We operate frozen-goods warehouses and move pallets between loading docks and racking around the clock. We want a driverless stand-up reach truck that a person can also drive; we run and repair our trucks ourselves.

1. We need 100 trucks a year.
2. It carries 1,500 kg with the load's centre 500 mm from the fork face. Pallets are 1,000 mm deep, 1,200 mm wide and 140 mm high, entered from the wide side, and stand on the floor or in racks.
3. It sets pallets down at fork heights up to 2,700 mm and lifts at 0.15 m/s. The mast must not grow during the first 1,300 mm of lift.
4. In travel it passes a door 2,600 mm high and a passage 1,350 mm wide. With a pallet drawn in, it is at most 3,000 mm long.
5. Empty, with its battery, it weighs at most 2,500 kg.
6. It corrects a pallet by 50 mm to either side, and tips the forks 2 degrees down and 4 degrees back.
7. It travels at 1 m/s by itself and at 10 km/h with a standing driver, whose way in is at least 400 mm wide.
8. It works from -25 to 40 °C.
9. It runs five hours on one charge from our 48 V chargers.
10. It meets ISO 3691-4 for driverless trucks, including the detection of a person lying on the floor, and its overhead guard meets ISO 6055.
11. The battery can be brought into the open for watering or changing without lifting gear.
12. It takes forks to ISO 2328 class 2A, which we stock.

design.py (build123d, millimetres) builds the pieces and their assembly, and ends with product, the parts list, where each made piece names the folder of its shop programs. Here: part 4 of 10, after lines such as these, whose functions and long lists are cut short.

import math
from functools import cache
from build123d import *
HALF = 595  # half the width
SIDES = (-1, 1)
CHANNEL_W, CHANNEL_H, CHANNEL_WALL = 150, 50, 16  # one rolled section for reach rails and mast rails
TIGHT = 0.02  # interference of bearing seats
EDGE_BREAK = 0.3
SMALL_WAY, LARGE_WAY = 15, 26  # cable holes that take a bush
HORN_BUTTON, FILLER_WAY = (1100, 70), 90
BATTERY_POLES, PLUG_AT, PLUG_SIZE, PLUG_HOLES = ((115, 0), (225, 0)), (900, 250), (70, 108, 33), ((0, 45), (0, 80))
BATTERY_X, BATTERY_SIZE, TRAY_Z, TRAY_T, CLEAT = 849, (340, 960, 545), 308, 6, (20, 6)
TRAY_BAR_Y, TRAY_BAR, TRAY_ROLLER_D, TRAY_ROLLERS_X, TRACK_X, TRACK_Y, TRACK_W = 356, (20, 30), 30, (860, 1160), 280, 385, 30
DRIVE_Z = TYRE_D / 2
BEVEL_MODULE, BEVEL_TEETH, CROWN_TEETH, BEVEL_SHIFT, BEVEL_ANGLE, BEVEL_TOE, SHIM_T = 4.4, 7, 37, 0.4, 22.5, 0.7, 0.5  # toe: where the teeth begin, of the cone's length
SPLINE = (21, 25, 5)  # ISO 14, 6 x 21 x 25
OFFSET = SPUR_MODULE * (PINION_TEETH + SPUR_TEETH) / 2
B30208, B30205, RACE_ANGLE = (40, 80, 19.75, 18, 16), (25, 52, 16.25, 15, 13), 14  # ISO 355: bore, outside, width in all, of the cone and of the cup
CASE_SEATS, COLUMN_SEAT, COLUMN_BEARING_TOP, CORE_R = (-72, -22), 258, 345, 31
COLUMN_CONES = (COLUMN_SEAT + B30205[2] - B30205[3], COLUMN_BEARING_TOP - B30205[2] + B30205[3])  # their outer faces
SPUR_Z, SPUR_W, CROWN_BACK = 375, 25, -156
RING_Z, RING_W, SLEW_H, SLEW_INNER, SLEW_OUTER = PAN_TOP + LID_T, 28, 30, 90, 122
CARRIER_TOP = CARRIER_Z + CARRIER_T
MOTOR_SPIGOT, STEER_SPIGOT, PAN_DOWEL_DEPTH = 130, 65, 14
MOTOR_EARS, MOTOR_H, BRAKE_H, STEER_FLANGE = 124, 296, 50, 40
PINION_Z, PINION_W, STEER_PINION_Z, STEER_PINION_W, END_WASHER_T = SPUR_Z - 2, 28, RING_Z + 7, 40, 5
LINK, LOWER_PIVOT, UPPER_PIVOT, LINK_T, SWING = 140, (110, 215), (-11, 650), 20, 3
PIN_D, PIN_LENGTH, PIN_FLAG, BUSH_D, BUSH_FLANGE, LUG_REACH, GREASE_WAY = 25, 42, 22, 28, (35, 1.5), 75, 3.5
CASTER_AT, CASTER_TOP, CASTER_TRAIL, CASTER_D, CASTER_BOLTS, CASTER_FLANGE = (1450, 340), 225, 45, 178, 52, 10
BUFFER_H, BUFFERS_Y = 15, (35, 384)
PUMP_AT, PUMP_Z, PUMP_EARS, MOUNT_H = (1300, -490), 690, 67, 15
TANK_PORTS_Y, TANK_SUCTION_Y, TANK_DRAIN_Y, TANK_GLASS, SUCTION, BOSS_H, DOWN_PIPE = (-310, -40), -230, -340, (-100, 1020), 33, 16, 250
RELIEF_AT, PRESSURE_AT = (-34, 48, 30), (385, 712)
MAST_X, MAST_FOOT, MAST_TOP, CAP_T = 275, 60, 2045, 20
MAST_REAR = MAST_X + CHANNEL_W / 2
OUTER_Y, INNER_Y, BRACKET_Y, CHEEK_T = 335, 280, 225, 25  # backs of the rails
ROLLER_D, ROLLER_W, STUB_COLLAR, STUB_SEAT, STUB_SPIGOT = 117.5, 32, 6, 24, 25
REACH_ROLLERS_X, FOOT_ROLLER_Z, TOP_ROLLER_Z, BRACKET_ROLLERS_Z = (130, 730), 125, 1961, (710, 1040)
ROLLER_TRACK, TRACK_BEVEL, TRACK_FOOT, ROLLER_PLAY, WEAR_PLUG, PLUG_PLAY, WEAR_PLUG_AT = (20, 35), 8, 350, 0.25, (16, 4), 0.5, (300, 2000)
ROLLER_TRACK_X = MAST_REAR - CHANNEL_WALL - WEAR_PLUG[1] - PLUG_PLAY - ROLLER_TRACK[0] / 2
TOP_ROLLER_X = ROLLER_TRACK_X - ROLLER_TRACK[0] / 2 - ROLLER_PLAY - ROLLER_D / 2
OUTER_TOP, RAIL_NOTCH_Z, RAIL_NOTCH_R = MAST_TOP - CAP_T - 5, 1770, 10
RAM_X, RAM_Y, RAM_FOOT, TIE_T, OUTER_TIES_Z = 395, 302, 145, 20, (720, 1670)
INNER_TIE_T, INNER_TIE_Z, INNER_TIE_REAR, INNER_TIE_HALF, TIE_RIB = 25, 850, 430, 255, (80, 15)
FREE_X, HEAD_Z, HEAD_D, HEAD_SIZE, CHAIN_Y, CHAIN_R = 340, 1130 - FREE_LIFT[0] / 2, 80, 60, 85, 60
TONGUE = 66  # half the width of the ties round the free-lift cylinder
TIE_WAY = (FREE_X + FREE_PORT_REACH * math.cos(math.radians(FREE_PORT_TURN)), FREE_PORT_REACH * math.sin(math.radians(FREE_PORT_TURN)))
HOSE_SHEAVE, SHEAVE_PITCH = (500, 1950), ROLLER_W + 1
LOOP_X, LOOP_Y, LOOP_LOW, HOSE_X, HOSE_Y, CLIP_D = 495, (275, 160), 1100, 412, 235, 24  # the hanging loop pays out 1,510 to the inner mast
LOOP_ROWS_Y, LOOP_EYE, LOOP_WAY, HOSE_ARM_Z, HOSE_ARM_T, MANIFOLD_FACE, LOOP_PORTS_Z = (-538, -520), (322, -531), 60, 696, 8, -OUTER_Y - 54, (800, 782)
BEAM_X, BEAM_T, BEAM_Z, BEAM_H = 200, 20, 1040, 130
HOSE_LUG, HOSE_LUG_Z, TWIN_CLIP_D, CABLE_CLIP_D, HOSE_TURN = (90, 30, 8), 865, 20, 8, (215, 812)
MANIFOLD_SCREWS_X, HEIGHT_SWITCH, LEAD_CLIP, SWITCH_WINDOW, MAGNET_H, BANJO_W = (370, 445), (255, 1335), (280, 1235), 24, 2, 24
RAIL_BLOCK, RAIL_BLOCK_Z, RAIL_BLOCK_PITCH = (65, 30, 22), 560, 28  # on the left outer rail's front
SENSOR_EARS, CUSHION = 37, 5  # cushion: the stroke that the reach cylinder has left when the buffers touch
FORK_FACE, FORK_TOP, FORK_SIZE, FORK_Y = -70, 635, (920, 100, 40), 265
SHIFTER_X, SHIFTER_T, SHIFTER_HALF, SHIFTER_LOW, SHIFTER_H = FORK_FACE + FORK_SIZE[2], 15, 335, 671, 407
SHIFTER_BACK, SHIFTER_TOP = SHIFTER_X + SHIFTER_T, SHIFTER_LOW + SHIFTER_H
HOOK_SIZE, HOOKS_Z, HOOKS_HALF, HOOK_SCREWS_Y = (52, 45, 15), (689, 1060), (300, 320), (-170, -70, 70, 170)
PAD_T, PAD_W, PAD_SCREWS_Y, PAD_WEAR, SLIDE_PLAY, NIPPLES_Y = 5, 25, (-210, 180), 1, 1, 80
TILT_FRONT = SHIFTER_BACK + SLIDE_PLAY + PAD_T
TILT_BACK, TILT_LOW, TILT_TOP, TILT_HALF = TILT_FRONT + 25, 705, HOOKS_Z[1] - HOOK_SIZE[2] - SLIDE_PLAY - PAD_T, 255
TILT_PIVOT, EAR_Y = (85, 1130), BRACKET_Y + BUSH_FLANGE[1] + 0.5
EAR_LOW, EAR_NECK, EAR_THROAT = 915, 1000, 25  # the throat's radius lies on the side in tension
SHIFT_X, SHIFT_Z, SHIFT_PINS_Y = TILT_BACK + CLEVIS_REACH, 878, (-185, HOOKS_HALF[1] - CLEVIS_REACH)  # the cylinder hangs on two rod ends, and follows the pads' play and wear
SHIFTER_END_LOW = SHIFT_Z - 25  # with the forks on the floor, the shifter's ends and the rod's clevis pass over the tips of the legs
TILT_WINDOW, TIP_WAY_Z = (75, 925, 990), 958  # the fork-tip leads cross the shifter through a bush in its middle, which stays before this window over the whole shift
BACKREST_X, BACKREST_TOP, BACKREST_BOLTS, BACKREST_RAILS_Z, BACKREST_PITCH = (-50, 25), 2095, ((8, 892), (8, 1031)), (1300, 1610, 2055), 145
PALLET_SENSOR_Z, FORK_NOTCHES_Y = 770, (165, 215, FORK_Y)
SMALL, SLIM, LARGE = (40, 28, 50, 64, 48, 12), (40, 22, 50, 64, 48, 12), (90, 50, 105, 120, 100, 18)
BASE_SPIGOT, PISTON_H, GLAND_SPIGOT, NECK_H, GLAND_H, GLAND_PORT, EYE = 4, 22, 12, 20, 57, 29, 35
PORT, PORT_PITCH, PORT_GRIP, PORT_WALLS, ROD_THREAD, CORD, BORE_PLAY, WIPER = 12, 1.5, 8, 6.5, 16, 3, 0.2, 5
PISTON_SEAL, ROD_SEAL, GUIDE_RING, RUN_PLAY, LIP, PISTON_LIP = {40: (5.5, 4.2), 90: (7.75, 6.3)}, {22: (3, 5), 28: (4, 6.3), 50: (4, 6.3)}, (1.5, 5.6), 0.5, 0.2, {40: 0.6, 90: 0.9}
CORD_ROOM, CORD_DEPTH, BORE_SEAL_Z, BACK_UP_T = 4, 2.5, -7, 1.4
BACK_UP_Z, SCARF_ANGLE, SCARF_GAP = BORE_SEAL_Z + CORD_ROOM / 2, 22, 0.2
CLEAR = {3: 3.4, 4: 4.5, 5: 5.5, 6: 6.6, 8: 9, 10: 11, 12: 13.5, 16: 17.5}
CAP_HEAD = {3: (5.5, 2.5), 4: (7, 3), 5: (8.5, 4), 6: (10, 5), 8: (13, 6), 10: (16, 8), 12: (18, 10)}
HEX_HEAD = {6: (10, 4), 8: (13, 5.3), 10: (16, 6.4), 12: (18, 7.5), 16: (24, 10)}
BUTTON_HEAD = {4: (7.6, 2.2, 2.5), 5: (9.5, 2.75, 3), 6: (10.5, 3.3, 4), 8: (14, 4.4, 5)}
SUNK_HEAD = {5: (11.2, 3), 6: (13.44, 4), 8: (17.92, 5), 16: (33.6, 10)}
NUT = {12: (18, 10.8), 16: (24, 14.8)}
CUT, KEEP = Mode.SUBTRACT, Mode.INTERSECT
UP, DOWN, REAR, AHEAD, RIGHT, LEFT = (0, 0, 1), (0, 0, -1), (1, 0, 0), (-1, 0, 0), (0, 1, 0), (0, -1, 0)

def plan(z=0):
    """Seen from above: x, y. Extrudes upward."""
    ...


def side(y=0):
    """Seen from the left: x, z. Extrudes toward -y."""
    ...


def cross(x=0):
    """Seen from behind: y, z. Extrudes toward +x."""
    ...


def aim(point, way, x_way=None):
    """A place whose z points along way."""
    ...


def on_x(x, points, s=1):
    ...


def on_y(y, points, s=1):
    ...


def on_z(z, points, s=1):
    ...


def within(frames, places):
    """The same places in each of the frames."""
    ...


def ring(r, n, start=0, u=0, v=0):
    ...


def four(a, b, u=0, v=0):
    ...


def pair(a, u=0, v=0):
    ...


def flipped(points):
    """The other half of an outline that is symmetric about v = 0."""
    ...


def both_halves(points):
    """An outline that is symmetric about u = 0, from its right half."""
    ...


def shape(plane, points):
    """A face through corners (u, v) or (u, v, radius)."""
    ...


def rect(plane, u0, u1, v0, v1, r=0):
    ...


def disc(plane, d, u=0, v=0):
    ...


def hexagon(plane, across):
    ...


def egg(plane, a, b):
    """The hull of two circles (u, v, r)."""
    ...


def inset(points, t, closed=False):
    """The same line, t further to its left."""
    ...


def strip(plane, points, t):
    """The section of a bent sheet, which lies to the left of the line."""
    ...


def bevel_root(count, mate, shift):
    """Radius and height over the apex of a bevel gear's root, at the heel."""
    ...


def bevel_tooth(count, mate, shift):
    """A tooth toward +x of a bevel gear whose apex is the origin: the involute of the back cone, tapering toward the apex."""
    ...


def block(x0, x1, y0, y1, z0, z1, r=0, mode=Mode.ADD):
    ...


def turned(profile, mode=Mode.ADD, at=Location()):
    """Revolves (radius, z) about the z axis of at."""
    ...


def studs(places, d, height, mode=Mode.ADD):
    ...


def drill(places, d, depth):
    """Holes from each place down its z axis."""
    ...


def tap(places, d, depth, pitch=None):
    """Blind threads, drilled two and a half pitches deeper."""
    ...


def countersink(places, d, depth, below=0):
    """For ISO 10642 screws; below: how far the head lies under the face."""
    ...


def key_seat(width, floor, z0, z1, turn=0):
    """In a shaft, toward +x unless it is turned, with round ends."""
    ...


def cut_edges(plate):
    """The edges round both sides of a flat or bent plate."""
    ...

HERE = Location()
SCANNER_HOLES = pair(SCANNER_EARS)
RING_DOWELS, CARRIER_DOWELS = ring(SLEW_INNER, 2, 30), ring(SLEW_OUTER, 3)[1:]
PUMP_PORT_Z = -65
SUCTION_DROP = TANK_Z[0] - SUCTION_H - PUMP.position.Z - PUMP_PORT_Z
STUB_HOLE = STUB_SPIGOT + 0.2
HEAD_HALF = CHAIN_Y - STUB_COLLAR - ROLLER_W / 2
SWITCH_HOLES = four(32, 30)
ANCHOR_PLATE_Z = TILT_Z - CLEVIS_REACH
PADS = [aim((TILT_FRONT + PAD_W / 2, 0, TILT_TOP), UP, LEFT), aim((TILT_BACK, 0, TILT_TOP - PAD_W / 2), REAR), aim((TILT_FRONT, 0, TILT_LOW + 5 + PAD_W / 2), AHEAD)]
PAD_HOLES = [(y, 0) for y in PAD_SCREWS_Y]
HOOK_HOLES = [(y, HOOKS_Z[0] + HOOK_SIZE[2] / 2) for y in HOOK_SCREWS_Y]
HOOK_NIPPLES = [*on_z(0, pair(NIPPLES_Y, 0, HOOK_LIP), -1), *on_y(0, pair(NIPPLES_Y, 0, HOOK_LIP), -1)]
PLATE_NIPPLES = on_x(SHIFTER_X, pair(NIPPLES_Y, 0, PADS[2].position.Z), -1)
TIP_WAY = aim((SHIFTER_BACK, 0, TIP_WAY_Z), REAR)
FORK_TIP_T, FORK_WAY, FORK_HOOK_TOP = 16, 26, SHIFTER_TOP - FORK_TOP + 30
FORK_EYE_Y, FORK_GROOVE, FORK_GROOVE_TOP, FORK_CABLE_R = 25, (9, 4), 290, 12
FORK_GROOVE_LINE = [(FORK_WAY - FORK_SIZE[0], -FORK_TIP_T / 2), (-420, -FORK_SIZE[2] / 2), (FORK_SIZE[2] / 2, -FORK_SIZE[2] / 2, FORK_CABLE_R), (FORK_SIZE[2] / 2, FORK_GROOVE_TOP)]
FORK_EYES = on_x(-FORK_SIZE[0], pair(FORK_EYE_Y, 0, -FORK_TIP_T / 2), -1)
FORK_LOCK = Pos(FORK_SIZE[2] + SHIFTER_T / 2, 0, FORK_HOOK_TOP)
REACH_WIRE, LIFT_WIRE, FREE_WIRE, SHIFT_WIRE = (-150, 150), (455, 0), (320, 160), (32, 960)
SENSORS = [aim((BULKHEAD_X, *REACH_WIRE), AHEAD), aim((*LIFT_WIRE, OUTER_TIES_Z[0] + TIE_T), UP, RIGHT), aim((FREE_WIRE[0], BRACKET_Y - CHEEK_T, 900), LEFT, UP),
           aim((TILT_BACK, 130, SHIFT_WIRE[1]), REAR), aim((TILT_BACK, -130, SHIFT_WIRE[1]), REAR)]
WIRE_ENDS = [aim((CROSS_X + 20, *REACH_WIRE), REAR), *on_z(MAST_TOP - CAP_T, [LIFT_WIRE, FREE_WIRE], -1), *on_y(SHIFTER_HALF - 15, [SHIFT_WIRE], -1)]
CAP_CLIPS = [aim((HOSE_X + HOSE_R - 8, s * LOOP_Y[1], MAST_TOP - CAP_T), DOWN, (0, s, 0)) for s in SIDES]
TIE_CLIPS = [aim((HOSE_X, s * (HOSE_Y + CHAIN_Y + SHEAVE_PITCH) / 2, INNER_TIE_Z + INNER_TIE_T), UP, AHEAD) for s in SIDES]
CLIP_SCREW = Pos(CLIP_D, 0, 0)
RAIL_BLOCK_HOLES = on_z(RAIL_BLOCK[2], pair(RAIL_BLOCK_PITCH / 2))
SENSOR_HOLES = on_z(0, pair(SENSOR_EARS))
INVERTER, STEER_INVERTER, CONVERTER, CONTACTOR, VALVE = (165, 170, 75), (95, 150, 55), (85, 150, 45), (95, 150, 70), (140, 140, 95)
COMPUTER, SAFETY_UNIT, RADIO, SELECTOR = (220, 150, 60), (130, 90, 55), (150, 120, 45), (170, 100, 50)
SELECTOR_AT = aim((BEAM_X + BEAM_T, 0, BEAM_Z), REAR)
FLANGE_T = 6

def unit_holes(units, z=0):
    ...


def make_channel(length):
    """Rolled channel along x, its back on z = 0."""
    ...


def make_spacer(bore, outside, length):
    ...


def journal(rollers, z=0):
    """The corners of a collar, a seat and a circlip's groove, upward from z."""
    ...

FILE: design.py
@cache
def make_outer_rail(s):
    """Its front flange is cut away at the top, for the top roller and to let the foot roller in. The left one carries the height switch, whose nose looks through it."""
    with BuildPart() as p:
        length, notch, across = OUTER_TOP - MAST_FOOT, RAIL_NOTCH_Z - MAST_FOOT, lambda x: s * (MAST_X - x)
        add(make_channel(length))
        extrude(shape(side(s * (CHANNEL_W - CHANNEL_WALL) / 2 + CHANNEL_WALL / 2), [(notch, CHANNEL_H), (notch, CHANNEL_WALL, RAIL_NOTCH_R), (length, CHANNEL_WALL), (length, CHANNEL_H)]), CHANNEL_WALL, mode=CUT)
        drill(on_z(CHANNEL_WALL, [(TOP_ROLLER_Z - MAST_FOOT, across(TOP_ROLLER_X))]), STUB_HOLE, CHANNEL_WALL)
        drill(on_y(across(MAST_REAR), [(WEAR_PLUG_AT[1] - MAST_FOOT, OUTER_Y - WEAR_PLUG_AT[0])], -s), 8, CHANNEL_WALL)
        if s < 0:
            drill(on_z(CHANNEL_WALL, [(HEIGHT_SWITCH[1] - MAST_FOOT + v, across(HEIGHT_SWITCH[0] + u)) for u, v in SWITCH_HOLES]), 8, CHANNEL_WALL)
            drill(on_z(CHANNEL_WALL, [(HEIGHT_SWITCH[1] - MAST_FOOT, across(ROLLER_TRACK_X))]), SWITCH_WINDOW, CHANNEL_WALL)
            drill(on_z(CHANNEL_WALL, [(LEAD_CLIP[1] - MAST_FOOT, across(LEAD_CLIP[0] + CLIP_D))]), 6, CHANNEL_WALL)
            tap(on_y(-CHANNEL_W / 2, pair(RAIL_BLOCK_PITCH / 2, RAIL_BLOCK_Z - MAST_FOOT, CHANNEL_H / 2), -1), 6, 10)
    return p.part


@cache
def make_rail_block():
    with BuildPart() as p:
        length, width, height = RAIL_BLOCK
        block(-length / 2, length / 2, -width / 2, width / 2, 0, height)
        drill(RAIL_BLOCK_HOLES, CLEAR[6], height)
    return p.part


@cache
def make_inner_rail():
    with BuildPart() as p:
        add(make_channel(MAST_TOP - CAP_T - MAST_FOOT))
        drill(on_z(CHANNEL_WALL, [(FOOT_ROLLER_Z - MAST_FOOT, 0)]), STUB_HOLE, CHANNEL_WALL)
    return p.part


@cache
def make_roller_track():
    """Along x, on edge. It is bevelled on both sides and welded through, flush on the roller's side; its edge carries the height switch's magnet."""
    with BuildPart() as p:
        half, height = ROLLER_TRACK[0] / 2, ROLLER_TRACK[1]
        extrude(shape(cross(), both_halves([(half - TRACK_BEVEL, 0), (half, TRACK_BEVEL), (half, height)])), OUTER_TOP - TRACK_FOOT)
        tap(on_z(height, [(HEIGHT_SWITCH[1] - TRACK_FOOT, 0)]), 8, 13)
    return p.part


@cache
def make_outer_tie(lower):
    """It passes behind the inner mast and holds both rams upright."""
    with BuildPart() as p:
        half = [(435, -INNER_TIE_HALF - 4, 4), (MAST_REAR + 4, -INNER_TIE_HALF - 4), (MAST_REAR + 4, CHANNEL_H - OUTER_Y), (MAST_REAR, CHANNEL_H - OUTER_Y), (MAST_REAR, -OUTER_Y - 12), (475, -OUTER_Y - 12, 15)]
        extrude(shape(plan(), half + flipped(half)), TIE_T)
        drill(on_z(TIE_T, [(RAM_X, s * RAM_Y) for s in SIDES]), SMALL[2] + 0.6, TIE_T)
        if lower:
            tap(within(Pos(0, 0, -OUTER_TIES_Z[0]) * SENSORS[1], SENSOR_HOLES), 6, 13)
            tap(on_y(-OUTER_Y - 12, [(x, TIE_T / 2) for x in MANIFOLD_SCREWS_X], -1), 8, 13)
        else:
            drill(on_z(TIE_T, [LIFT_WIRE]), 11, TIE_T)
    return p.part


@cache
def make_hose_arm():
    with BuildPart() as p:
        (x, y), r = LOOP_EYE, LOOP_WAY / 2 + 12
        extrude(shape(plan(HOSE_ARM_Z), [(x - 2 * r, -OUTER_Y), (x - r, y + r), (x - r, y - r, r - 2), (x + r, y - r, r - 2), (x + r, y + r), (MAST_REAR - 8, -OUTER_Y)]), HOSE_ARM_T)
        drill(on_z(HOSE_ARM_Z + HOSE_ARM_T, [LOOP_EYE]), LOOP_WAY, HOSE_ARM_T)
    return p.part


@cache
def make_sheave_bracket():
    with BuildPart() as p:
        extrude(shape(side(7.5), [(245, 1785, 5), (470, 1785), (470, 1850), (560, 1895, 10), (560, 2018, 5), (445, 2018, 5), (445, 1817), (245, 1817, 5)]), 15)
        drill(on_y(7.5, [HOSE_SHEAVE]), STUB_HOLE, 15)
    return p.part


@cache
def make_inner_tie(upper):
    """Its tongue carries (lower) or guides (upper) the free-lift cylinder."""
    with BuildPart() as p:
        half = [(FREE_X - TONGUE, -TONGUE, 45), (MAST_REAR, -TONGUE), (MAST_REAR, -INNER_TIE_HALF), (INNER_TIE_REAR, -INNER_TIE_HALF, 8)]
        extrude(shape(plan(), half + flipped(half)), INNER_TIE_T)
        drill(on_z(INNER_TIE_T, [(FREE_X, 0)]), LARGE[2] + 0.6 if upper else CLEAR[16], INNER_TIE_T)
        if upper:
            drill(on_z(INNER_TIE_T, [(FREE_X + CHAIN_R, s * CHAIN_Y) for s in SIDES]), CLEAR[16], INNER_TIE_T)
            drill(on_z(INNER_TIE_T, [TIE_WAY]), LARGE_WAY, INNER_TIE_T)
            tap(within(Pos(0, 0, -INNER_TIE_Z), within(TIE_CLIPS, [CLIP_SCREW])), 6, 13)
    return p.part


@cache
def make_mast_cap():
    """Top tie of the inner mast; the rams push it up."""
    with BuildPart() as p:
        half = [(FREE_X + 60, -BRACKET_Y - 4, 25), (MAST_X - CHANNEL_W / 2, -BRACKET_Y - 4), (MAST_X - CHANNEL_W / 2, -OUTER_Y, 8), (566, -OUTER_Y, 25)]
        extrude(shape(plan(MAST_TOP - CAP_T), half + flipped(half)), CAP_T)
        block(FREE_WIRE[0] - 15, FREE_X + 75, FREE_WIRE[1] - 20, FREE_WIRE[1] + 20, MAST_TOP - CAP_T, MAST_TOP, 10)
        countersink(on_z(MAST_TOP, [(RAM_X, s * RAM_Y) for s in SIDES]), 16, CAP_T)
        tap([*WIRE_ENDS[1:3], *within(CAP_CLIPS, [CLIP_SCREW])], 6, 12)
        extrude(rect(plan(MAST_TOP - CAP_T), 475, 535, -230, 230, 25), CAP_T, mode=CUT)
    return p.part


def head_profile():
    half = [(HEAD_D / 2, HEAD_HALF - 1), (HEAD_D / 2 - 1, HEAD_HALF), *journal(2, HEAD_HALF)]
    return flipped(half) + half


@cache
def make_sheave_head():
    """One turned axle for the chain and hose sheaves, with no weld; one flat lies on the free-lift rod, the other under the bolt."""
    with BuildPart() as p:
        turned(head_profile())
        for s in SIDES:
            block(s * HEAD_SIZE / 2, s * HEAD_D, -HEAD_D, HEAD_D, -HEAD_HALF, HEAD_HALF, mode=CUT)
        drill([aim((HEAD_SIZE / 2, 0, 0), REAR)], CLEAR[16], HEAD_SIZE)
    return p.part


# ---------------------------------------------------------------- lift bracket, tilt frame, shifter and forks
@cache
def make_bracket_cheek():
    with BuildPart() as p:
        x, z = TILT_PIVOT
        extrude(shape(side(CHEEK_T / 2), [(175, 665, 15), (346, 665, 10), (346, 1085, 15), (150, z + 42), (x - 42, z + 42, 35), (x - 42, z - 35, 25), (112, 1035), (112, 880), (175, 800)]), CHEEK_T)
        drill(on_y(CHEEK_T / 2, [(MAST_X, z) for z in BRACKET_ROLLERS_Z]), STUB_HOLE, CHEEK_T)
        drill(on_y(CHEEK_T / 2, [TILT_PIVOT]), BUSH_D, CHEEK_T)
        tap(within(Pos(0, CHEEK_T / 2 - BRACKET_Y, 0) * SENSORS[2], SENSOR_HOLES), 6, 13)
    return p.part


@cache
def make_anchor_plate():
    """The chains lift it; the free-lift cylinder passes through its notch."""
    with BuildPart() as p:
        half = [(FREE_X - TONGUE - 5, -TONGUE - 3, 40), (346, -TONGUE - 3), (346, CHEEK_T - BRACKET_Y), (185, CHEEK_T - BRACKET_Y)]
        extrude(shape(plan(ANCHOR_PLATE_Z - 25), half + flipped(half)), 25)
        drill(on_z(ANCHOR_PLATE_Z, [(FREE_X - CHAIN_R, s * CHAIN_Y) for s in SIDES]), CLEAR[16], 25)
    return p.part


@cache
def make_bracket_beam():
    """Ties the cheeks together and carries the selector valve."""
    with BuildPart() as p:
        block(BEAM_X, BEAM_X + BEAM_T, CHEEK_T - BRACKET_Y, BRACKET_Y - CHEEK_T, BEAM_Z - BEAM_H / 2, BEAM_Z + BEAM_H / 2)
        tap(unit_holes([(SELECTOR, SELECTOR_AT)]), 5, 10)
    return p.part


@cache
def make_hose_lug():
    """Welded to a bracket cheek by its end toward +x; the clip stands on its origin."""
    with BuildPart() as p:
        (length, width, t), foot = HOSE_LUG, BRACKET_Y - CHEEK_T - CHAIN_Y - SHEAVE_PITCH
        block(foot - length, foot, -width / 2, width / 2, -t, 0)
        drill([CLIP_SCREW], 6, t)
    return p.part


@cache
def make_tilt_plate():
    with BuildPart() as p:
        extrude(rect(cross(TILT_FRONT), -TILT_HALF, TILT_HALF, TILT_LOW, TILT_TOP, 5), TILT_BACK - TILT_FRONT)
        extrude([rect(cross(TILT_FRONT), -TILT_WINDOW[0], *TILT_WINDOW, 20), rect(cross(TILT_FRONT), -100, 100, 755, 810, 20)], TILT_BACK - TILT_FRONT, mode=CUT)
        tap(within(PADS, on_z(0, PAD_HOLES)), 5, 13)
        tap(within(SENSORS[3:], SENSOR_HOLES), 6, 13)
    return p.part


@cache
def make_tilt_ear():
    with BuildPart() as p:
        x, z = TILT_PIVOT
        extrude(shape(side(LINK_T / 2), [(TILT_BACK, EAR_LOW), (x, EAR_LOW, 15), (x + 40, EAR_NECK, 60), (x + 40, z + 40, 38), (x - 40, z + 40, 38), (x - 40, EAR_NECK, EAR_THROAT), (TILT_BACK, EAR_NECK)]), LINK_T)
        drill(on_y(LINK_T / 2, [TILT_PIVOT]), PIN_D, LINK_T)
        drill(on_y(LINK_T / 2, [(x, z - PIN_FLAG)]), 6, LINK_T)
        drill(on_y(LINK_T / 2, [SHIFT_WIRE]), 9, LINK_T)
    return p.part


@cache
def make_wear_pad():
    """It is greased through the shifter's nipples; its screws lie under what wears off."""
    with BuildPart() as p:
        block(-245, 245, -PAD_W / 2, PAD_W / 2, 0, PAD_T)
        countersink(on_z(PAD_T, PAD_HOLES), 5, PAD_T, PAD_WEAR)
    return p.part


@cache
def make_shifter_plate():
    """The forks hang on it, ISO 2328 class 2A; their lock screws stand in its notches."""
    with BuildPart() as p:
        extrude(rect(cross(SHIFTER_X), -SHIFTER_HALF, SHIFTER_HALF, SHIFTER_LOW, SHIFTER_TOP, 4), SHIFTER_T)
        extrude([rect(cross(SHIFTER_X), s * 25, s * 195, 830, 990, 25) for s in SIDES], SHIFTER_T, mode=CUT)
        extrude([rect(cross(SHIFTER_X), s * y - 6.5, s * y + 6.5, SHIFTER_TOP - 12, SHIFTER_TOP + 5, 2) for y in FORK_NOTCHES_Y for s in SIDES], SHIFTER_T, mode=CUT)
        countersink(on_x(SHIFTER_X, HOOK_HOLES, -1), 8, SHIFTER_T)
        drill(on_x(SHIFTER_BACK, pair(SENSOR_EARS, 0, PALLET_SENSOR_Z)), 6, SHIFTER_T)
        drill(on_x(SHIFTER_BACK, [(0, PALLET_SENSOR_Z)]), 18, SHIFTER_T)
        drill([TIP_WAY], SMALL_WAY, SHIFTER_T)
        drill(PLATE_NIPPLES, 6, SHIFTER_T)
    return p.part


@cache
def make_hook(screwed):
    """Angle along x; the upper one is welded on, the lower one screwed."""
    with BuildPart() as p:
        (w, h, t), half = HOOK_SIZE, HOOKS_HALF[not screwed]
        extrude(shape(cross(-half), [(0, 0), (w, 0), (w, t), (t, t), (t, h), (0, h)]), 2 * half)
        if screwed:
            tap(on_y(w, [(y, t / 2) for y in HOOK_SCREWS_Y]), 8, 18)
        else:
            drill(HOOK_NIPPLES, 6, t)
    return p.part

@cache
def make_shifter_end():
    """Carries the backrest; the right one also carries the shift rod's clevis."""
    with BuildPart() as p:
        extrude(shape(side(7.5), [(SHIFTER_BACK, SHIFTER_END_LOW), (SHIFT_X + 40, SHIFTER_END_LOW, 8), (SHIFT_X + 40, SHIFT_Z + 32), (42, 970), (42, HOOKS_Z[1], 6), (SHIFTER_BACK, HOOKS_Z[1])]), 15)
        drill(on_y(7.5, BACKREST_BOLTS), 12, 15)
        drill(on_y(7.5, [SHIFT_WIRE]), 6, 15)
    return p.part


@cache
def make_backrest_side(dressed=True):
    """Cranked out from the shifter to the width of the load."""
    with BuildPart() as p:
        x0, x1 = BACKREST_X
        extrude(strip(cross(x0), [(HALF - 10, BACKREST_TOP), (HALF - 10, 1255, 15), (SHIFTER_HALF, 1095, 25), (SHIFTER_HALF, 865)], 10), x1 - x0)
        fillet(p.edges().filter_by(Axis.Y).group_by(Axis.Z)[-1], 30)
        drill(on_y(SHIFTER_HALF + 10, [(x0 + x1 - x, z) for x, z in BACKREST_BOLTS] + list(BACKREST_BOLTS)), CLEAR[12], 10)
        if dressed:
            chamfer(cut_edges(p.part), EDGE_BREAK)
    return p.part


# ---------------------------------------------------------------- standard parts
@cache
def make_cap_screw(d, length):
    """ISO 4762."""
    with BuildPart() as p:
        head, key = CAP_HEAD[d]
        turned([(0, -length), (d / 2 - 0.4, -length), (d / 2, 0.4 - length), (d / 2, 0), (head / 2, 0), (head / 2, 0.9 * d), (head / 2 - 0.09 * d, d), (0, d)])
        extrude(hexagon(plan(0.45 * d), key), d, mode=CUT)
    return p.part


@cache
def make_hex_bolt(d, length):
    """ISO 4017."""
    with BuildPart() as p:
        across, height = HEX_HEAD[d]
        extrude(hexagon(plan(), across), height)
        turned([(0, -length), (d / 2 - 0.6, -length), (d / 2, 0.6 - length), (d / 2, 0), (0, 0)])
    return p.part


@cache
def make_button_screw(d, length):
    """ISO 7380."""
    with BuildPart() as p:
        head, height, key = BUTTON_HEAD[d]
        turned([(0, -length), (d / 2 - 0.4, -length), (d / 2, 0.4 - length), (d / 2, 0), (head / 2, 0), (head / 2, 0.15 * height), (0.38 * head, 0.75 * height), (0.22 * head, height), (0, height)])
        extrude(hexagon(plan(0.4 * height), key * 0.9), d, mode=CUT)
    return p.part


@cache
def make_countersunk_screw(d, length):
    """ISO 10642."""
    with BuildPart() as p:
        head, key = SUNK_HEAD[d]
        turned([(0, -length), (d / 2 - 0.5, -length), (d / 2, 0.5 - length), (d / 2, (d - head) / 2), (head / 2, 0), (0, 0)])
        extrude(hexagon(plan(-0.4 * d), key), d, mode=CUT)
    return p.part


@cache
def make_nut(d, across, height):
    with BuildPart() as p:
        extrude(hexagon(plan(), across), height)
        drill([Pos(0, 0, height)], d, height)
    return p.part


@cache
def make_flange_nut():
    """DIN 6923, M12; its flange lies on z = 0."""
    with BuildPart() as p:
        add(make_nut(12, NUT[12][0], 12))
        add(make_spacer(12, 26, 2))
    return p.part


@cache
def make_lock_nut(d, outside, height):
    """DIN 981."""
    with BuildPart() as p:
        add(make_spacer(d, outside, height))
        extrude([Rot(0, 0, a) * rect(plan(), outside / 2 - 2, outside, -2.5, 2.5) for a in range(0, 360, 90)], height, mode=CUT)
    return p.part


@cache
def make_hex_spacer(d, across, length, stud):
    """Male at z = 0, female at its top."""
    with BuildPart() as p:
        extrude(hexagon(plan(), across), length)
        studs([HERE], d, -stud)
        drill([Pos(0, 0, length)], d, min(2.5 * d, length - 2))
    return p.part


@cache
def make_bearing_ring(size, outer):
    with BuildPart() as p:
        bore, outside, width = size
        race = bore + 0.33 * (outside - bore)
        r, c = bore / 2, 1.1
        turned([(race / 2 + 0.05, 0), (outside / 2, 0), (outside / 2, width), (race / 2 + 0.05, width)] if outer else [(r + c, 0), (race / 2, 0), (race / 2, width), (r + c, width), (r, width - c), (r, c)])
    return p.part


@cache
def make_taper_ring(size, outer):
    """The cup's back face lies on z = 0; the cone is drawn as one with its rollers."""
    with BuildPart() as p:
        bore, outside, width, cone, cup = size
        r, c, front = bore / 2, 1.1, width - cone
        race = lambda z: outside / 2 - 0.19 * (outside - bore) + z * math.tan(math.radians(RACE_ANGLE))
        turned([(race(0) + 0.05, 0), (outside / 2, 0), (outside / 2, cup), (race(cup) + 0.05, cup)] if outer else
               [(r + c, front), (race(front), front), (race(cup), cup), (race(0), width), (r + c, width), (r, width - c), (r, front + c)])
    return p.part


@cache
def make_o_ring(bore, cord=CORD):
    with BuildPart() as p:
        Torus((bore + cord) / 2, cord / 2)
    return p.part


@cache
def make_back_up_ring(bore):
    """ISO 3601-4, type T2; its scarf cut lets it spring into the groove."""
    with BuildPart() as p:
        add(make_spacer(bore - 2 * CORD_DEPTH, bore, BACK_UP_T))
        with Locations(Pos(bore / 2, 0, BACK_UP_T / 2) * Rot(X=SCARF_ANGLE)):
            Box(10, 10, SCARF_GAP, mode=CUT)
    return p.part


@cache
def make_piston_seal(bore):
    """Double-acting, drawn as it presses on bore and groove."""
    with BuildPart() as p:
        r, (depth, width) = bore / 2, PISTON_SEAL[bore]
        turned([(r - depth, 0.1), (r - RUN_PLAY, 0.1), (r + PISTON_LIP[bore], 1), (r + PISTON_LIP[bore], width - 1), (r - RUN_PLAY, width - 0.1), (r - depth, width - 0.1)])
    return p.part


@cache
def make_rod_seal(rod):
    """U-cup; its lips face the oil, and are drawn as they press on rod and groove."""
    with BuildPart() as p:
        r, (depth, width) = rod / 2, ROD_SEAL[rod]
        turned([(r - LIP, 0.6), (r + 1, 0.6), (r + depth / 2, 3), (r + depth - 1, 0.6), (r + depth + LIP, 0.6), (r + depth, 3.5), (r + depth, width), (r, width), (r, 3.5)])
    return p.part


@cache
def make_guide_ring(bore):
    """Split, to spring into its groove."""
    with BuildPart() as p:
        add(make_spacer(bore, bore + 2 * GUIDE_RING[0], GUIDE_RING[1] - 0.1))
        block(-bore, 0, -1, 1, 0, GUIDE_RING[1], mode=CUT)
    return p.part


@cache
def make_flanged_bush():
    """ISO 3547, wrapped bronze with grease pockets; its flange takes the side thrust."""
    with BuildPart() as p:
        r, outside, (flange, t) = PIN_D / 2, BUSH_D / 2 + TIGHT, BUSH_FLANGE
        turned([(r, -LINK_T), (outside, -LINK_T), (outside, 0), (flange / 2, 0), (flange / 2, t), (r, t)])
    return p.part


@cache
def make_grease_nipple():
    """DIN 71412 A, M6."""
    with BuildPart() as p:
        extrude(hexagon(plan(), 7), 3)
        turned([(0, -5.5), (3, -5.5), (3, 3), (2.2, 3), (2.2, 5.5), (3.25, 7), (3.25, 8.5), (1.5, 10), (0, 10)])
    return p.part


@cache
def make_wear_plug():
    """A bronze head on an M8 stud, with a socket for the key."""
    with BuildPart() as p:
        turned([(0, -8), (4, -8), (4, 0), (WEAR_PLUG[0] / 2, 0), (WEAR_PLUG[0] / 2, WEAR_PLUG[1] - 1), (WEAR_PLUG[0] / 2 - 2, WEAR_PLUG[1]), (0, WEAR_PLUG[1])])
        extrude(hexagon(plan(), 4), WEAR_PLUG[1], mode=CUT)
    return p.part


@cache
def make_key(width, height, length):
    """DIN 6885 A, lying on x = 0."""
    with BuildPart() as p:
        extrude(egg(cross(), (0, width / 2, width / 2), (0, length - width / 2, width / 2)), height)
    return p.part


@cache
def make_circlip():
    """DIN 471, for a 40 mm shaft."""
    with BuildPart() as p:
        add(make_spacer(37.5, 46, 1.75))
        block(0, 30, -2, 2, 0, 1.75, mode=CUT)
    return p.part


@cache
def make_dowel(d, length):
    """ISO 2338."""
    with BuildPart() as p:
        studs([HERE], d, length)
    return p.part


@cache
def make_roller_tyre():
    with BuildPart() as p:
        r = ROLLER_D / 2
        turned([(28.05, 0), (r, 0, 3), (r, ROLLER_W, 3), (28.05, ROLLER_W)])
    return p.part


@cache
def make_sheave():
    with BuildPart() as p:
        turned([(28.05, 0), (CHAIN_R + 2, 0), (CHAIN_R + 2, 4), (CHAIN_R - 9, 4.5), (CHAIN_R - 9, ROLLER_W - 4.5), (CHAIN_R + 2, ROLLER_W - 4), (CHAIN_R + 2, ROLLER_W), (28.05, ROLLER_W)])
    return p.part


@cache
def make_rod_end():
    """Its shoulder at z = 0, its eye across x."""
    with BuildPart() as p:
        extrude(disc(cross(-10), 52, 0, EYE), 20)
        studs([HERE], 19, 14)
        studs([HERE], ROD_THREAD, -17)
        drill(on_x(10, [(0, EYE)]), PIN_D, 20)
    return p.part


@cache
def make_fitting(thread, length, across, height):
    """Hose adapter."""
    with BuildPart() as p:
        extrude(hexagon(plan(), across), height / 2)
        studs([HERE], 0.8 * across, height)
        studs([HERE], thread, -length)
        drill([Pos(0, 0, height)], thread - PORT_WALLS, height + length)
    return p.part


@cache
def make_banjo():
    """Its eye lies along z, and the hose leaves toward y."""
    with BuildPart() as p:
        studs([HERE], 24, BANJO_W)
        studs([aim((0, 0, BANJO_W / 2), RIGHT)], 15, 30)
        drill([Pos(0, 0, BANJO_W)], PORT + 0.1, BANJO_W)
        drill([aim((0, 30, BANJO_W / 2), RIGHT)], 8, 30)
    return p.part


@cache
def make_banjo_valve():
    """A hollow screw; the plate valve in it shuts when the oil runs out faster than in lowering."""
    with BuildPart() as p:
        add(make_plug(PORT, BANJO_W + PORT_GRIP, 17, 6))
        drill([aim((0, 0, -BANJO_W - PORT_GRIP), DOWN)], PORT - PORT_WALLS, BANJO_W / 2 + PORT_GRIP + 3)
        drill([aim((0, PORT / 2, -BANJO_W / 2), RIGHT)], 5, PORT)
    return p.part


@cache
def make_suction_elbow():
    """Its stud points along -z and its hose tail along y; the bore is 26."""
    with BuildPart() as p:
        way = [aim((0, 0, SUCTION_DROP), RIGHT)]
        extrude(hexagon(plan(), 41), 12)
        turned([(0, -14), (SUCTION / 2, -14), (SUCTION / 2, -5.5), (15, -4), (15, 0), (0, 0)])
        studs([HERE], 36, SUCTION_DROP + 18)
        studs(way, 32, 45)
        studs([Pos(0, 0, -14)], 26, SUCTION_DROP + 27, CUT)
        studs(way, 25, 45, CUT)
    return p.part


@cache
def make_plug(thread, length, across, height):
    with BuildPart() as p:
        extrude(hexagon(plan(), across), height)
        studs([HERE], thread, -length)
    return p.part


@cache
def make_clip(d):
    """DIN 3016, rubber-lined; it stands on z = 0, the hose runs along y."""
    with BuildPart() as p:
        extrude(disc(side(7.5), d + 4, 0, d / 2 + 2), 15)
        block(0, CLIP_D + 8, -7.5, 7.5, 0, 3)
        drill(on_y(7.5, [(0, d / 2 + 2)]), d, 15)
        drill([Pos(0, 0, 3) * CLIP_SCREW], CLEAR[6], 3)
    return p.part


@cache
def make_chain_anchor():
    """z = 0 is the nut's face; the leaf chain is pinned in its head."""
    with BuildPart() as p:
        studs([Pos(0, 0, -36)], 16, 86)
        extrude(rect(side(12), -10, 10, 50, 85, 5), 24)
    return p.part


@cache
def make_cable_bush(d):
    """Pushed into a hole of that size."""
    with BuildPart() as p:
        turned([(d / 2 - 2, -5), (d / 2 - 0.5, -5), (d / 2 + 0.45, -4), (d / 2 + 0.45, 0), (d / 2 + 3, 0), (d / 2 + 3, 2), (d / 2 - 2, 2)])
    return p.part


@cache
def make_buffer():
    with BuildPart() as p:
        turned([(0, -6), (4, -6), (4, 0), (12.5, 0), (12.5, BUFFER_H), (0, BUFFER_H)])
    return p.part


@cache
def make_rubber_mount():
    with BuildPart() as p:
        turned([(0, -10), (4, -10), (4, 0), (14, 0), (14, MOUNT_H), (4, MOUNT_H), (4, 3), (0, 3)])
    return p.part


# ---------------------------------------------------------------- bought units
@cache
def make_bevel_pinion():
    """With its splined shaft, on the column's axis. It and the crown wheel are a bought, lapped pair, set by a shim each; the spiral teeth are drawn straight."""
    with BuildPart() as p:
        (r, z), top, seat, core = bevel_root(BEVEL_TEETH, CROWN_TEETH, BEVEL_SHIFT), SPUR_Z + SPUR_W, COLUMN_CONES[0] - SHIM_T, SPLINE[0] / 2 - 0.01
        toe, heel, neck = DRIVE_Z + BEVEL_TOE * z, DRIVE_Z + z, COLUMN_CONES[1] - 1
        turned([(0, toe), (BEVEL_TOE * r, toe), (r, heel), (16, heel + 4), (16, seat), (12.5, seat), (12.5, neck), (core, neck), (core, top - 1), (10, top - 1), (10, top + 8), (0, top + 8)])
        extrude([Rot(0, 0, a) * rect(plan(neck), 9, SPLINE[1] / 2 - 0.3, 0.02 - SPLINE[2] / 2, SPLINE[2] / 2 - 0.02) for a in range(0, 360, 60)], top - 1 - neck)
        tooth = bevel_tooth(BEVEL_TEETH, CROWN_TEETH, BEVEL_SHIFT)
        add([Pos(0, 0, DRIVE_Z) * Rot(0, 0, 360 * k / BEVEL_TEETH - 90) * tooth for k in range(BEVEL_TEETH)])
    return p.part


@cache
def make_crown_wheel():
    with BuildPart() as p:
        (r, z), hub = bevel_root(CROWN_TEETH, BEVEL_TEETH, -BEVEL_SHIFT), CASE_SEATS[0] - B30208[2] - SHIM_T
        turned([(20, CROWN_BACK), (r, CROWN_BACK), (r, -OFFSET - z), (BEVEL_TOE * r, -OFFSET - BEVEL_TOE * z), (52, -138), (26, -138), (26, hub), (20, hub)])
        block(-23.3, 23.3, -6, 6, CROWN_BACK, hub, mode=CUT)
        tooth = bevel_tooth(CROWN_TEETH, BEVEL_TEETH, -BEVEL_SHIFT)
        add([aim((0, 0, -OFFSET), DOWN) * Rot(0, 0, 360 * (k + 0.5) / CROWN_TEETH + 90) * tooth for k in range(CROWN_TEETH)])
    return p.part


@cache
def make_slewing_ring(outer):
    with BuildPart() as p:
        add(make_spacer(208, 270, SLEW_H) if outer else make_spacer(150, 207.8, SLEW_H))
        if outer:
            drill(on_z(SLEW_H, ring(SLEW_OUTER, 6, 30) + CARRIER_DOWELS), 10, SLEW_H)
        else:
            drill(on_z(SLEW_H, ring(SLEW_INNER, 6)), CLEAR[10], SLEW_H)
            drill(on_z(SLEW_H, ring(SLEW_INNER, 6)), 17.5, 12)
            drill(on_z(SLEW_H, RING_DOWELS), 8, SLEW_H)
    return p.part


@cache
def make_motor_case(r, height):
    """Two end bells, the upper one vented, with the stator pack between them."""
    with BuildPart() as p:
        turned([(0, 0), (r + 6, 0), (r + 6, 50), (r, 54), (r, height - 66), (r + 6, height - 62), (r + 6, height - 4), (r + 2, height), (0, height)])
        extrude([Rot(0, 0, a) * rect(plan(height - 50), r - 4, r + 10, -5, 5) for a in range(0, 360, 20)], 36, mode=CUT)
    return p.part


@cache
def make_traction_stator():
    with BuildPart() as p:
        add(make_motor_case(100, MOTOR_H))
        extrude([egg(plan(), (0.6 * u, 0.6 * v, 30), (u, v, 14)) for u, v in ring(MOTOR_EARS, 3, 60)], 16)
        studs([HERE], MOTOR_SPIGOT - 0.04, -10)
        block(-35, 35, 95, 122, MOTOR_H - 110, MOTOR_H - 70, 4)
        drill(on_z(16, ring(MOTOR_EARS, 3, 60)), CLEAR[12], 16)
        drill([Pos(0, 0, MOTOR_H - 60)], 131, MOTOR_H - 115)
        drill([Pos(0, 0, MOTOR_H)], 30.1, MOTOR_H + 10)
        drill(on_z(MOTOR_H, ring(72, 3)), 8, 16)
    return p.part


@cache
def make_traction_rotor():
    with BuildPart() as p:
        low = PINION_Z - CARRIER_TOP
        turned([(0, low + 1), (10.99, low + 1), (10.99, low + PINION_W), (15, low + PINION_W), (15, 55.1), (65, 55.1), (65, MOTOR_H - 60.1), (15, MOTOR_H - 60.1), (15, MOTOR_H + BRAKE_H - 8), (0, MOTOR_H + BRAKE_H - 8)])
        key_seat(6, 7.5, low + 2, low + 26)
        drill([aim((0, 0, low + 1), DOWN)], 6, 16)
    return p.part


@cache
def make_brake():
    with BuildPart() as p:
        turned([(15.2, 0), (84, 0), (84, 10), (80, 10), (80, 20), (84, 20), (84, BRAKE_H), (32, BRAKE_H), (32, BRAKE_H + 24), (0, BRAKE_H + 24), (0, BRAKE_H - 5), (15.2, BRAKE_H - 5)])
        drill(on_z(BRAKE_H, ring(72, 3)), CLEAR[8], BRAKE_H)
    return p.part


@cache
def make_steering_motor():
    with BuildPart() as p:
        block(-50, 50, -50, 50, 0, 12, 8)
        turned([(0, -8), (STEER_SPIGOT / 2 - 0.02, -8), (STEER_SPIGOT / 2 - 0.02, 0), (42, 0), (42, 95), (46, 95), (46, 120), (43, 120), (43, 205), (46, 205), (46, 245), (30, 250), (30, 270), (0, 270)])
        drill(on_z(12, four(STEER_FLANGE, STEER_FLANGE)), CLEAR[8], 12)
        drill([Pos(0, 0, 60)], 25.1, 68)
    return p.part


@cache
def make_steering_output():
    with BuildPart() as p:
        low = STEER_PINION_Z - CARRIER_TOP
        turned([(0, low + 1), (9.99, low + 1), (9.99, low + STEER_PINION_W), (12.5, low + STEER_PINION_W), (12.5, 59.9), (0, 59.9)])
        key_seat(6, 6.5, low + 2, low + 38)
        drill([aim((0, 0, low + 1), DOWN)], 6, 16)
    return p.part


@cache
def make_caster_top():
    with BuildPart() as p:
        block(-68, 68, -68, 68, -CASTER_FLANGE, 0, 12)
        studs([HERE], 108, -14)
        studs([HERE], 40, -28)
        drill(on_z(0, four(CASTER_BOLTS, CASTER_BOLTS)), CLEAR[12], CASTER_FLANGE)
    return p.part


@cache
def make_caster_fork():
    with BuildPart() as p:
        axle = CASTER_D / 2 - CASTER_TOP
        studs([Pos(0, 0, -14.1)], 112, -20)
        extrude(shape(side(9), [(-45, -30), (50, -30), (CASTER_TRAIL + 32, axle - 28, 22), (CASTER_TRAIL - 28, axle - 28, 22)]), 18)
        drill([HERE], 40.1, 28.1)
        drill(on_y(9, [(CASTER_TRAIL, axle)]), 25.1, 18)
    return p.part


@cache
def make_caster_wheels():
    with BuildPart() as p:
        r = CASTER_D / 2
        turned([(0, -78), (45, -78), (55, -82.2), (r, -82.2, 8), (r, -11, 5), (25, -11), (25, -9.2), (12.5, -9.2), (12.5, 9.2), (25, 9.2), (25, 11), (r, 11, 5), (r, 82.2, 8), (55, 82.2), (45, 78), (0, 78)])
    return p.part


@cache
def make_pump_motor():
    with BuildPart() as p:
        add(make_motor_case(76, 290))
        extrude([egg(plan(), (0.6 * u, 0.6 * v, 24), (u, v, 13)) for u, v in four(PUMP_EARS, PUMP_EARS)], 10)
        drill(on_z(10, four(PUMP_EARS, PUMP_EARS)), CLEAR[8], 10)
    return p.part


@cache
def make_gear_pump():
    with BuildPart() as p:
        block(-42, 42, -45, 45, -105, 0, 20)
        studs([aim((0, 44, PUMP_PORT_Z), RIGHT)], 36, 14)
        studs([aim((41, 0, PUMP_PORT_Z), REAR)], 28, 14)
    return p.part


@cache
def make_return_filter():
    with BuildPart() as p:
        turned([(0, -14), (11, -14), (11, 0), (40, 0), (44, 6), (44, 36), (38, 48), (0, 50)])
        studs([aim((0, -40, 22), LEFT)], 24, 26)
    return p.part


@cache
def make_breather():
    """Its long neck brings the cap up under the console's plug."""
    with BuildPart() as p:
        turned([(0, -14), (11, -14), (11, 0), (16, 0), (16, 124), (26, 126), (26, 146), (22, 150), (0, 150)])
    return p.part


@cache
def make_console_plug():
    with BuildPart() as p:
        r = FILLER_WAY / 2
        turned([(0, -1), (r - 3, -1), (r - 3, -7), (r - 0.5, -7), (r + 0.4, -5), (r + 0.4, 0), (r + 4, 0), (r + 3, 1.5), (0, 1.5)])
    return p.part


@cache
def make_unit(size):
    """A sealed case on a flange, with a screw hole in each corner and a socket on its face."""
    with BuildPart() as p:
        a, b, h = size[0] / 2, size[1] / 2, size[2]
        block(-a, a, -b, b, 0, FLANGE_T, 4)
        block(4 - a, a - 4, 18 - b, b - 18, FLANGE_T, h - 10, 8)
        block(-16, 16, -8, 8, h - 10, h, 2)
        drill(on_z(FLANGE_T, four(a - 9, b - 9)), CLEAR[5], FLANGE_T)
    return p.part


@cache
def make_inverter(size):
    """With two battery terminals and three motor terminals."""
    with BuildPart() as p:
        add(make_unit(size))
        studs(on_z(size[2] - 10, [(k * size[0] / 6, size[1] / 2 - 36) for k in range(-2, 3)]), 12, 12)
    return p.part


@cache
def make_valve_block():
    """Three sections, each with two coils."""
    with BuildPart() as p:
        a, b, h = VALVE[0] / 2, VALVE[1] / 2, VALVE[2]
        block(-a, a, -b, b, 0, FLANGE_T, 4)
        block(-a, a, 22 - b, b - 22, FLANGE_T, h - 40)
        studs(on_z(h - 40, [(k * 34, s * 24) for k in (-1, 0, 1) for s in SIDES]), 30, 40)
        drill(on_z(FLANGE_T, four(a - 9, b - 9)), CLEAR[6], FLANGE_T)
        drill([aim(RELIEF_AT, RIGHT)], 20, 20)
    return p.part


@cache
def make_battery():
    """24 cells in a steel box, with caps, links and lifting holes."""
    with BuildPart() as p:
        depth, width, height = BATTERY_SIZE
        block(0, depth, -width / 2, width / 2, 0, height, 6)
        block(5, depth - 5, 5 - width / 2, width / 2 - 5, height - 50, height, mode=CUT)
        cells = [(depth / 2 + 110 * i, 118 * (k - 3.5)) for i in (-1, 0, 1) for k in range(8)]
        studs(on_z(height - 50, cells), 36, 22)
        studs(on_z(height - 50, BATTERY_POLES), 20, 22)
        extrude([rect(plan(height - 50), x - 11, x + 11, y + 28, y + 90, 8) for x, y in cells if y < 400], 12)
        drill([aim((depth / 2, s * width / 2, height - 25), (0, s, 0)) for s in SIDES], 28, 5)
    return p.part


@cache
def make_battery_connector(fixed):
    """The truck's half lies toward +y; of the battery's half only what stands out of it is drawn."""
    with BuildPart() as p:
        width, length, height = PLUG_SIZE
        block(-width / 2, width / 2, 0 if fixed else -75, length if fixed else 0, 0, height, 3)
        if fixed:
            drill(on_z(height, PLUG_HOLES), CLEAR[6], height)
    return p.part


@cache
def make_fork():
    """Forged arm, ISO 2330, its heel at the origin. The sensors' cables are potted in a groove along the middle of each flank, where the bending stress is nil."""
    with BuildPart() as p:
        length, width, t = FORK_SIZE
        top, low, back = SHIFTER_TOP - FORK_TOP, SHIFTER_LOW - FORK_TOP - 2, t + SHIFTER_T + 1.5
        extrude(shape(side(width / 2), [(-length, 0), (-length, -FORK_TIP_T), (FORK_GROOVE_LINE[1][0], -t), (t, -t, 25), (t, low - 26), (back + 16, low - 26, 6), (back + 16, low + 14), (back, low + 14), (back, low), (t, low),
                                        (t, top + 3, 2), (t + 4.5, top + 3, 2), (t + 4.5, top), (back, top), (back, top - 13), (back + 16, top - 13), (back + 16, FORK_HOOK_TOP, 8), (0, FORK_HOOK_TOP, 8), (0, 0, 14)]), width)
        drill([FORK_LOCK], 12, 30)
        drill(FORK_EYES, 8.1, 23)
        drill(on_y(width / 2, [FORK_GROOVE_LINE[0]]), FORK_GROOVE[0], width)
        for y in (width / 2, FORK_GROOVE[1] - width / 2):
            extrude(strip(side(y), inset(FORK_GROOVE_LINE, -FORK_GROOVE[0] / 2), FORK_GROOVE[0]), FORK_GROOVE[1], mode=CUT)
        for s in SIDES:
            block(FORK_WAY - length, FORK_WAY - length + 18, s * (width / 2 - 18), s * width / 2, -(FORK_TIP_T + FORK_GROOVE[0]) / 2, (FORK_GROOVE[0] - FORK_TIP_T) / 2, mode=CUT)
    return p.part


@cache
def make_tray_roller():
    """Cam follower with its stud; its ring turns on needles, and is drawn as one with it."""
    with BuildPart() as p:
        r = TRAY_ROLLER_D / 2
        turned([(0, -TRAY_BAR[0]), (6, -TRAY_BAR[0]), (6, 0), (11, 0), (11, 1), (r, 1, 1), (r, 15, 1), (0, 15)])
        extrude(hexagon(plan(10), 6), 5, mode=CUT)
    return p.part


@cache
def make_tray_pin():
    with BuildPart() as p:
        turned([(0, -100), (6, -100), (8, -96), (8, 0), (13, 0), (13, 4), (8, 8), (8, 18), (13, 22), (13, 30, 3), (0, 30)])
    return p.part


@cache
def make_scanner():
    with BuildPart() as p:
        block(-56, 56, -20, 20, 0, 5, 4)
        block(-40, 40, -40, 40, 0, 56, 8)
        turned([(0, 56), (30, 56), (35, 88), (35, 95), (0, 95)])
        drill(on_z(5, SCANNER_HOLES), CLEAR[5], 5)
    return p.part
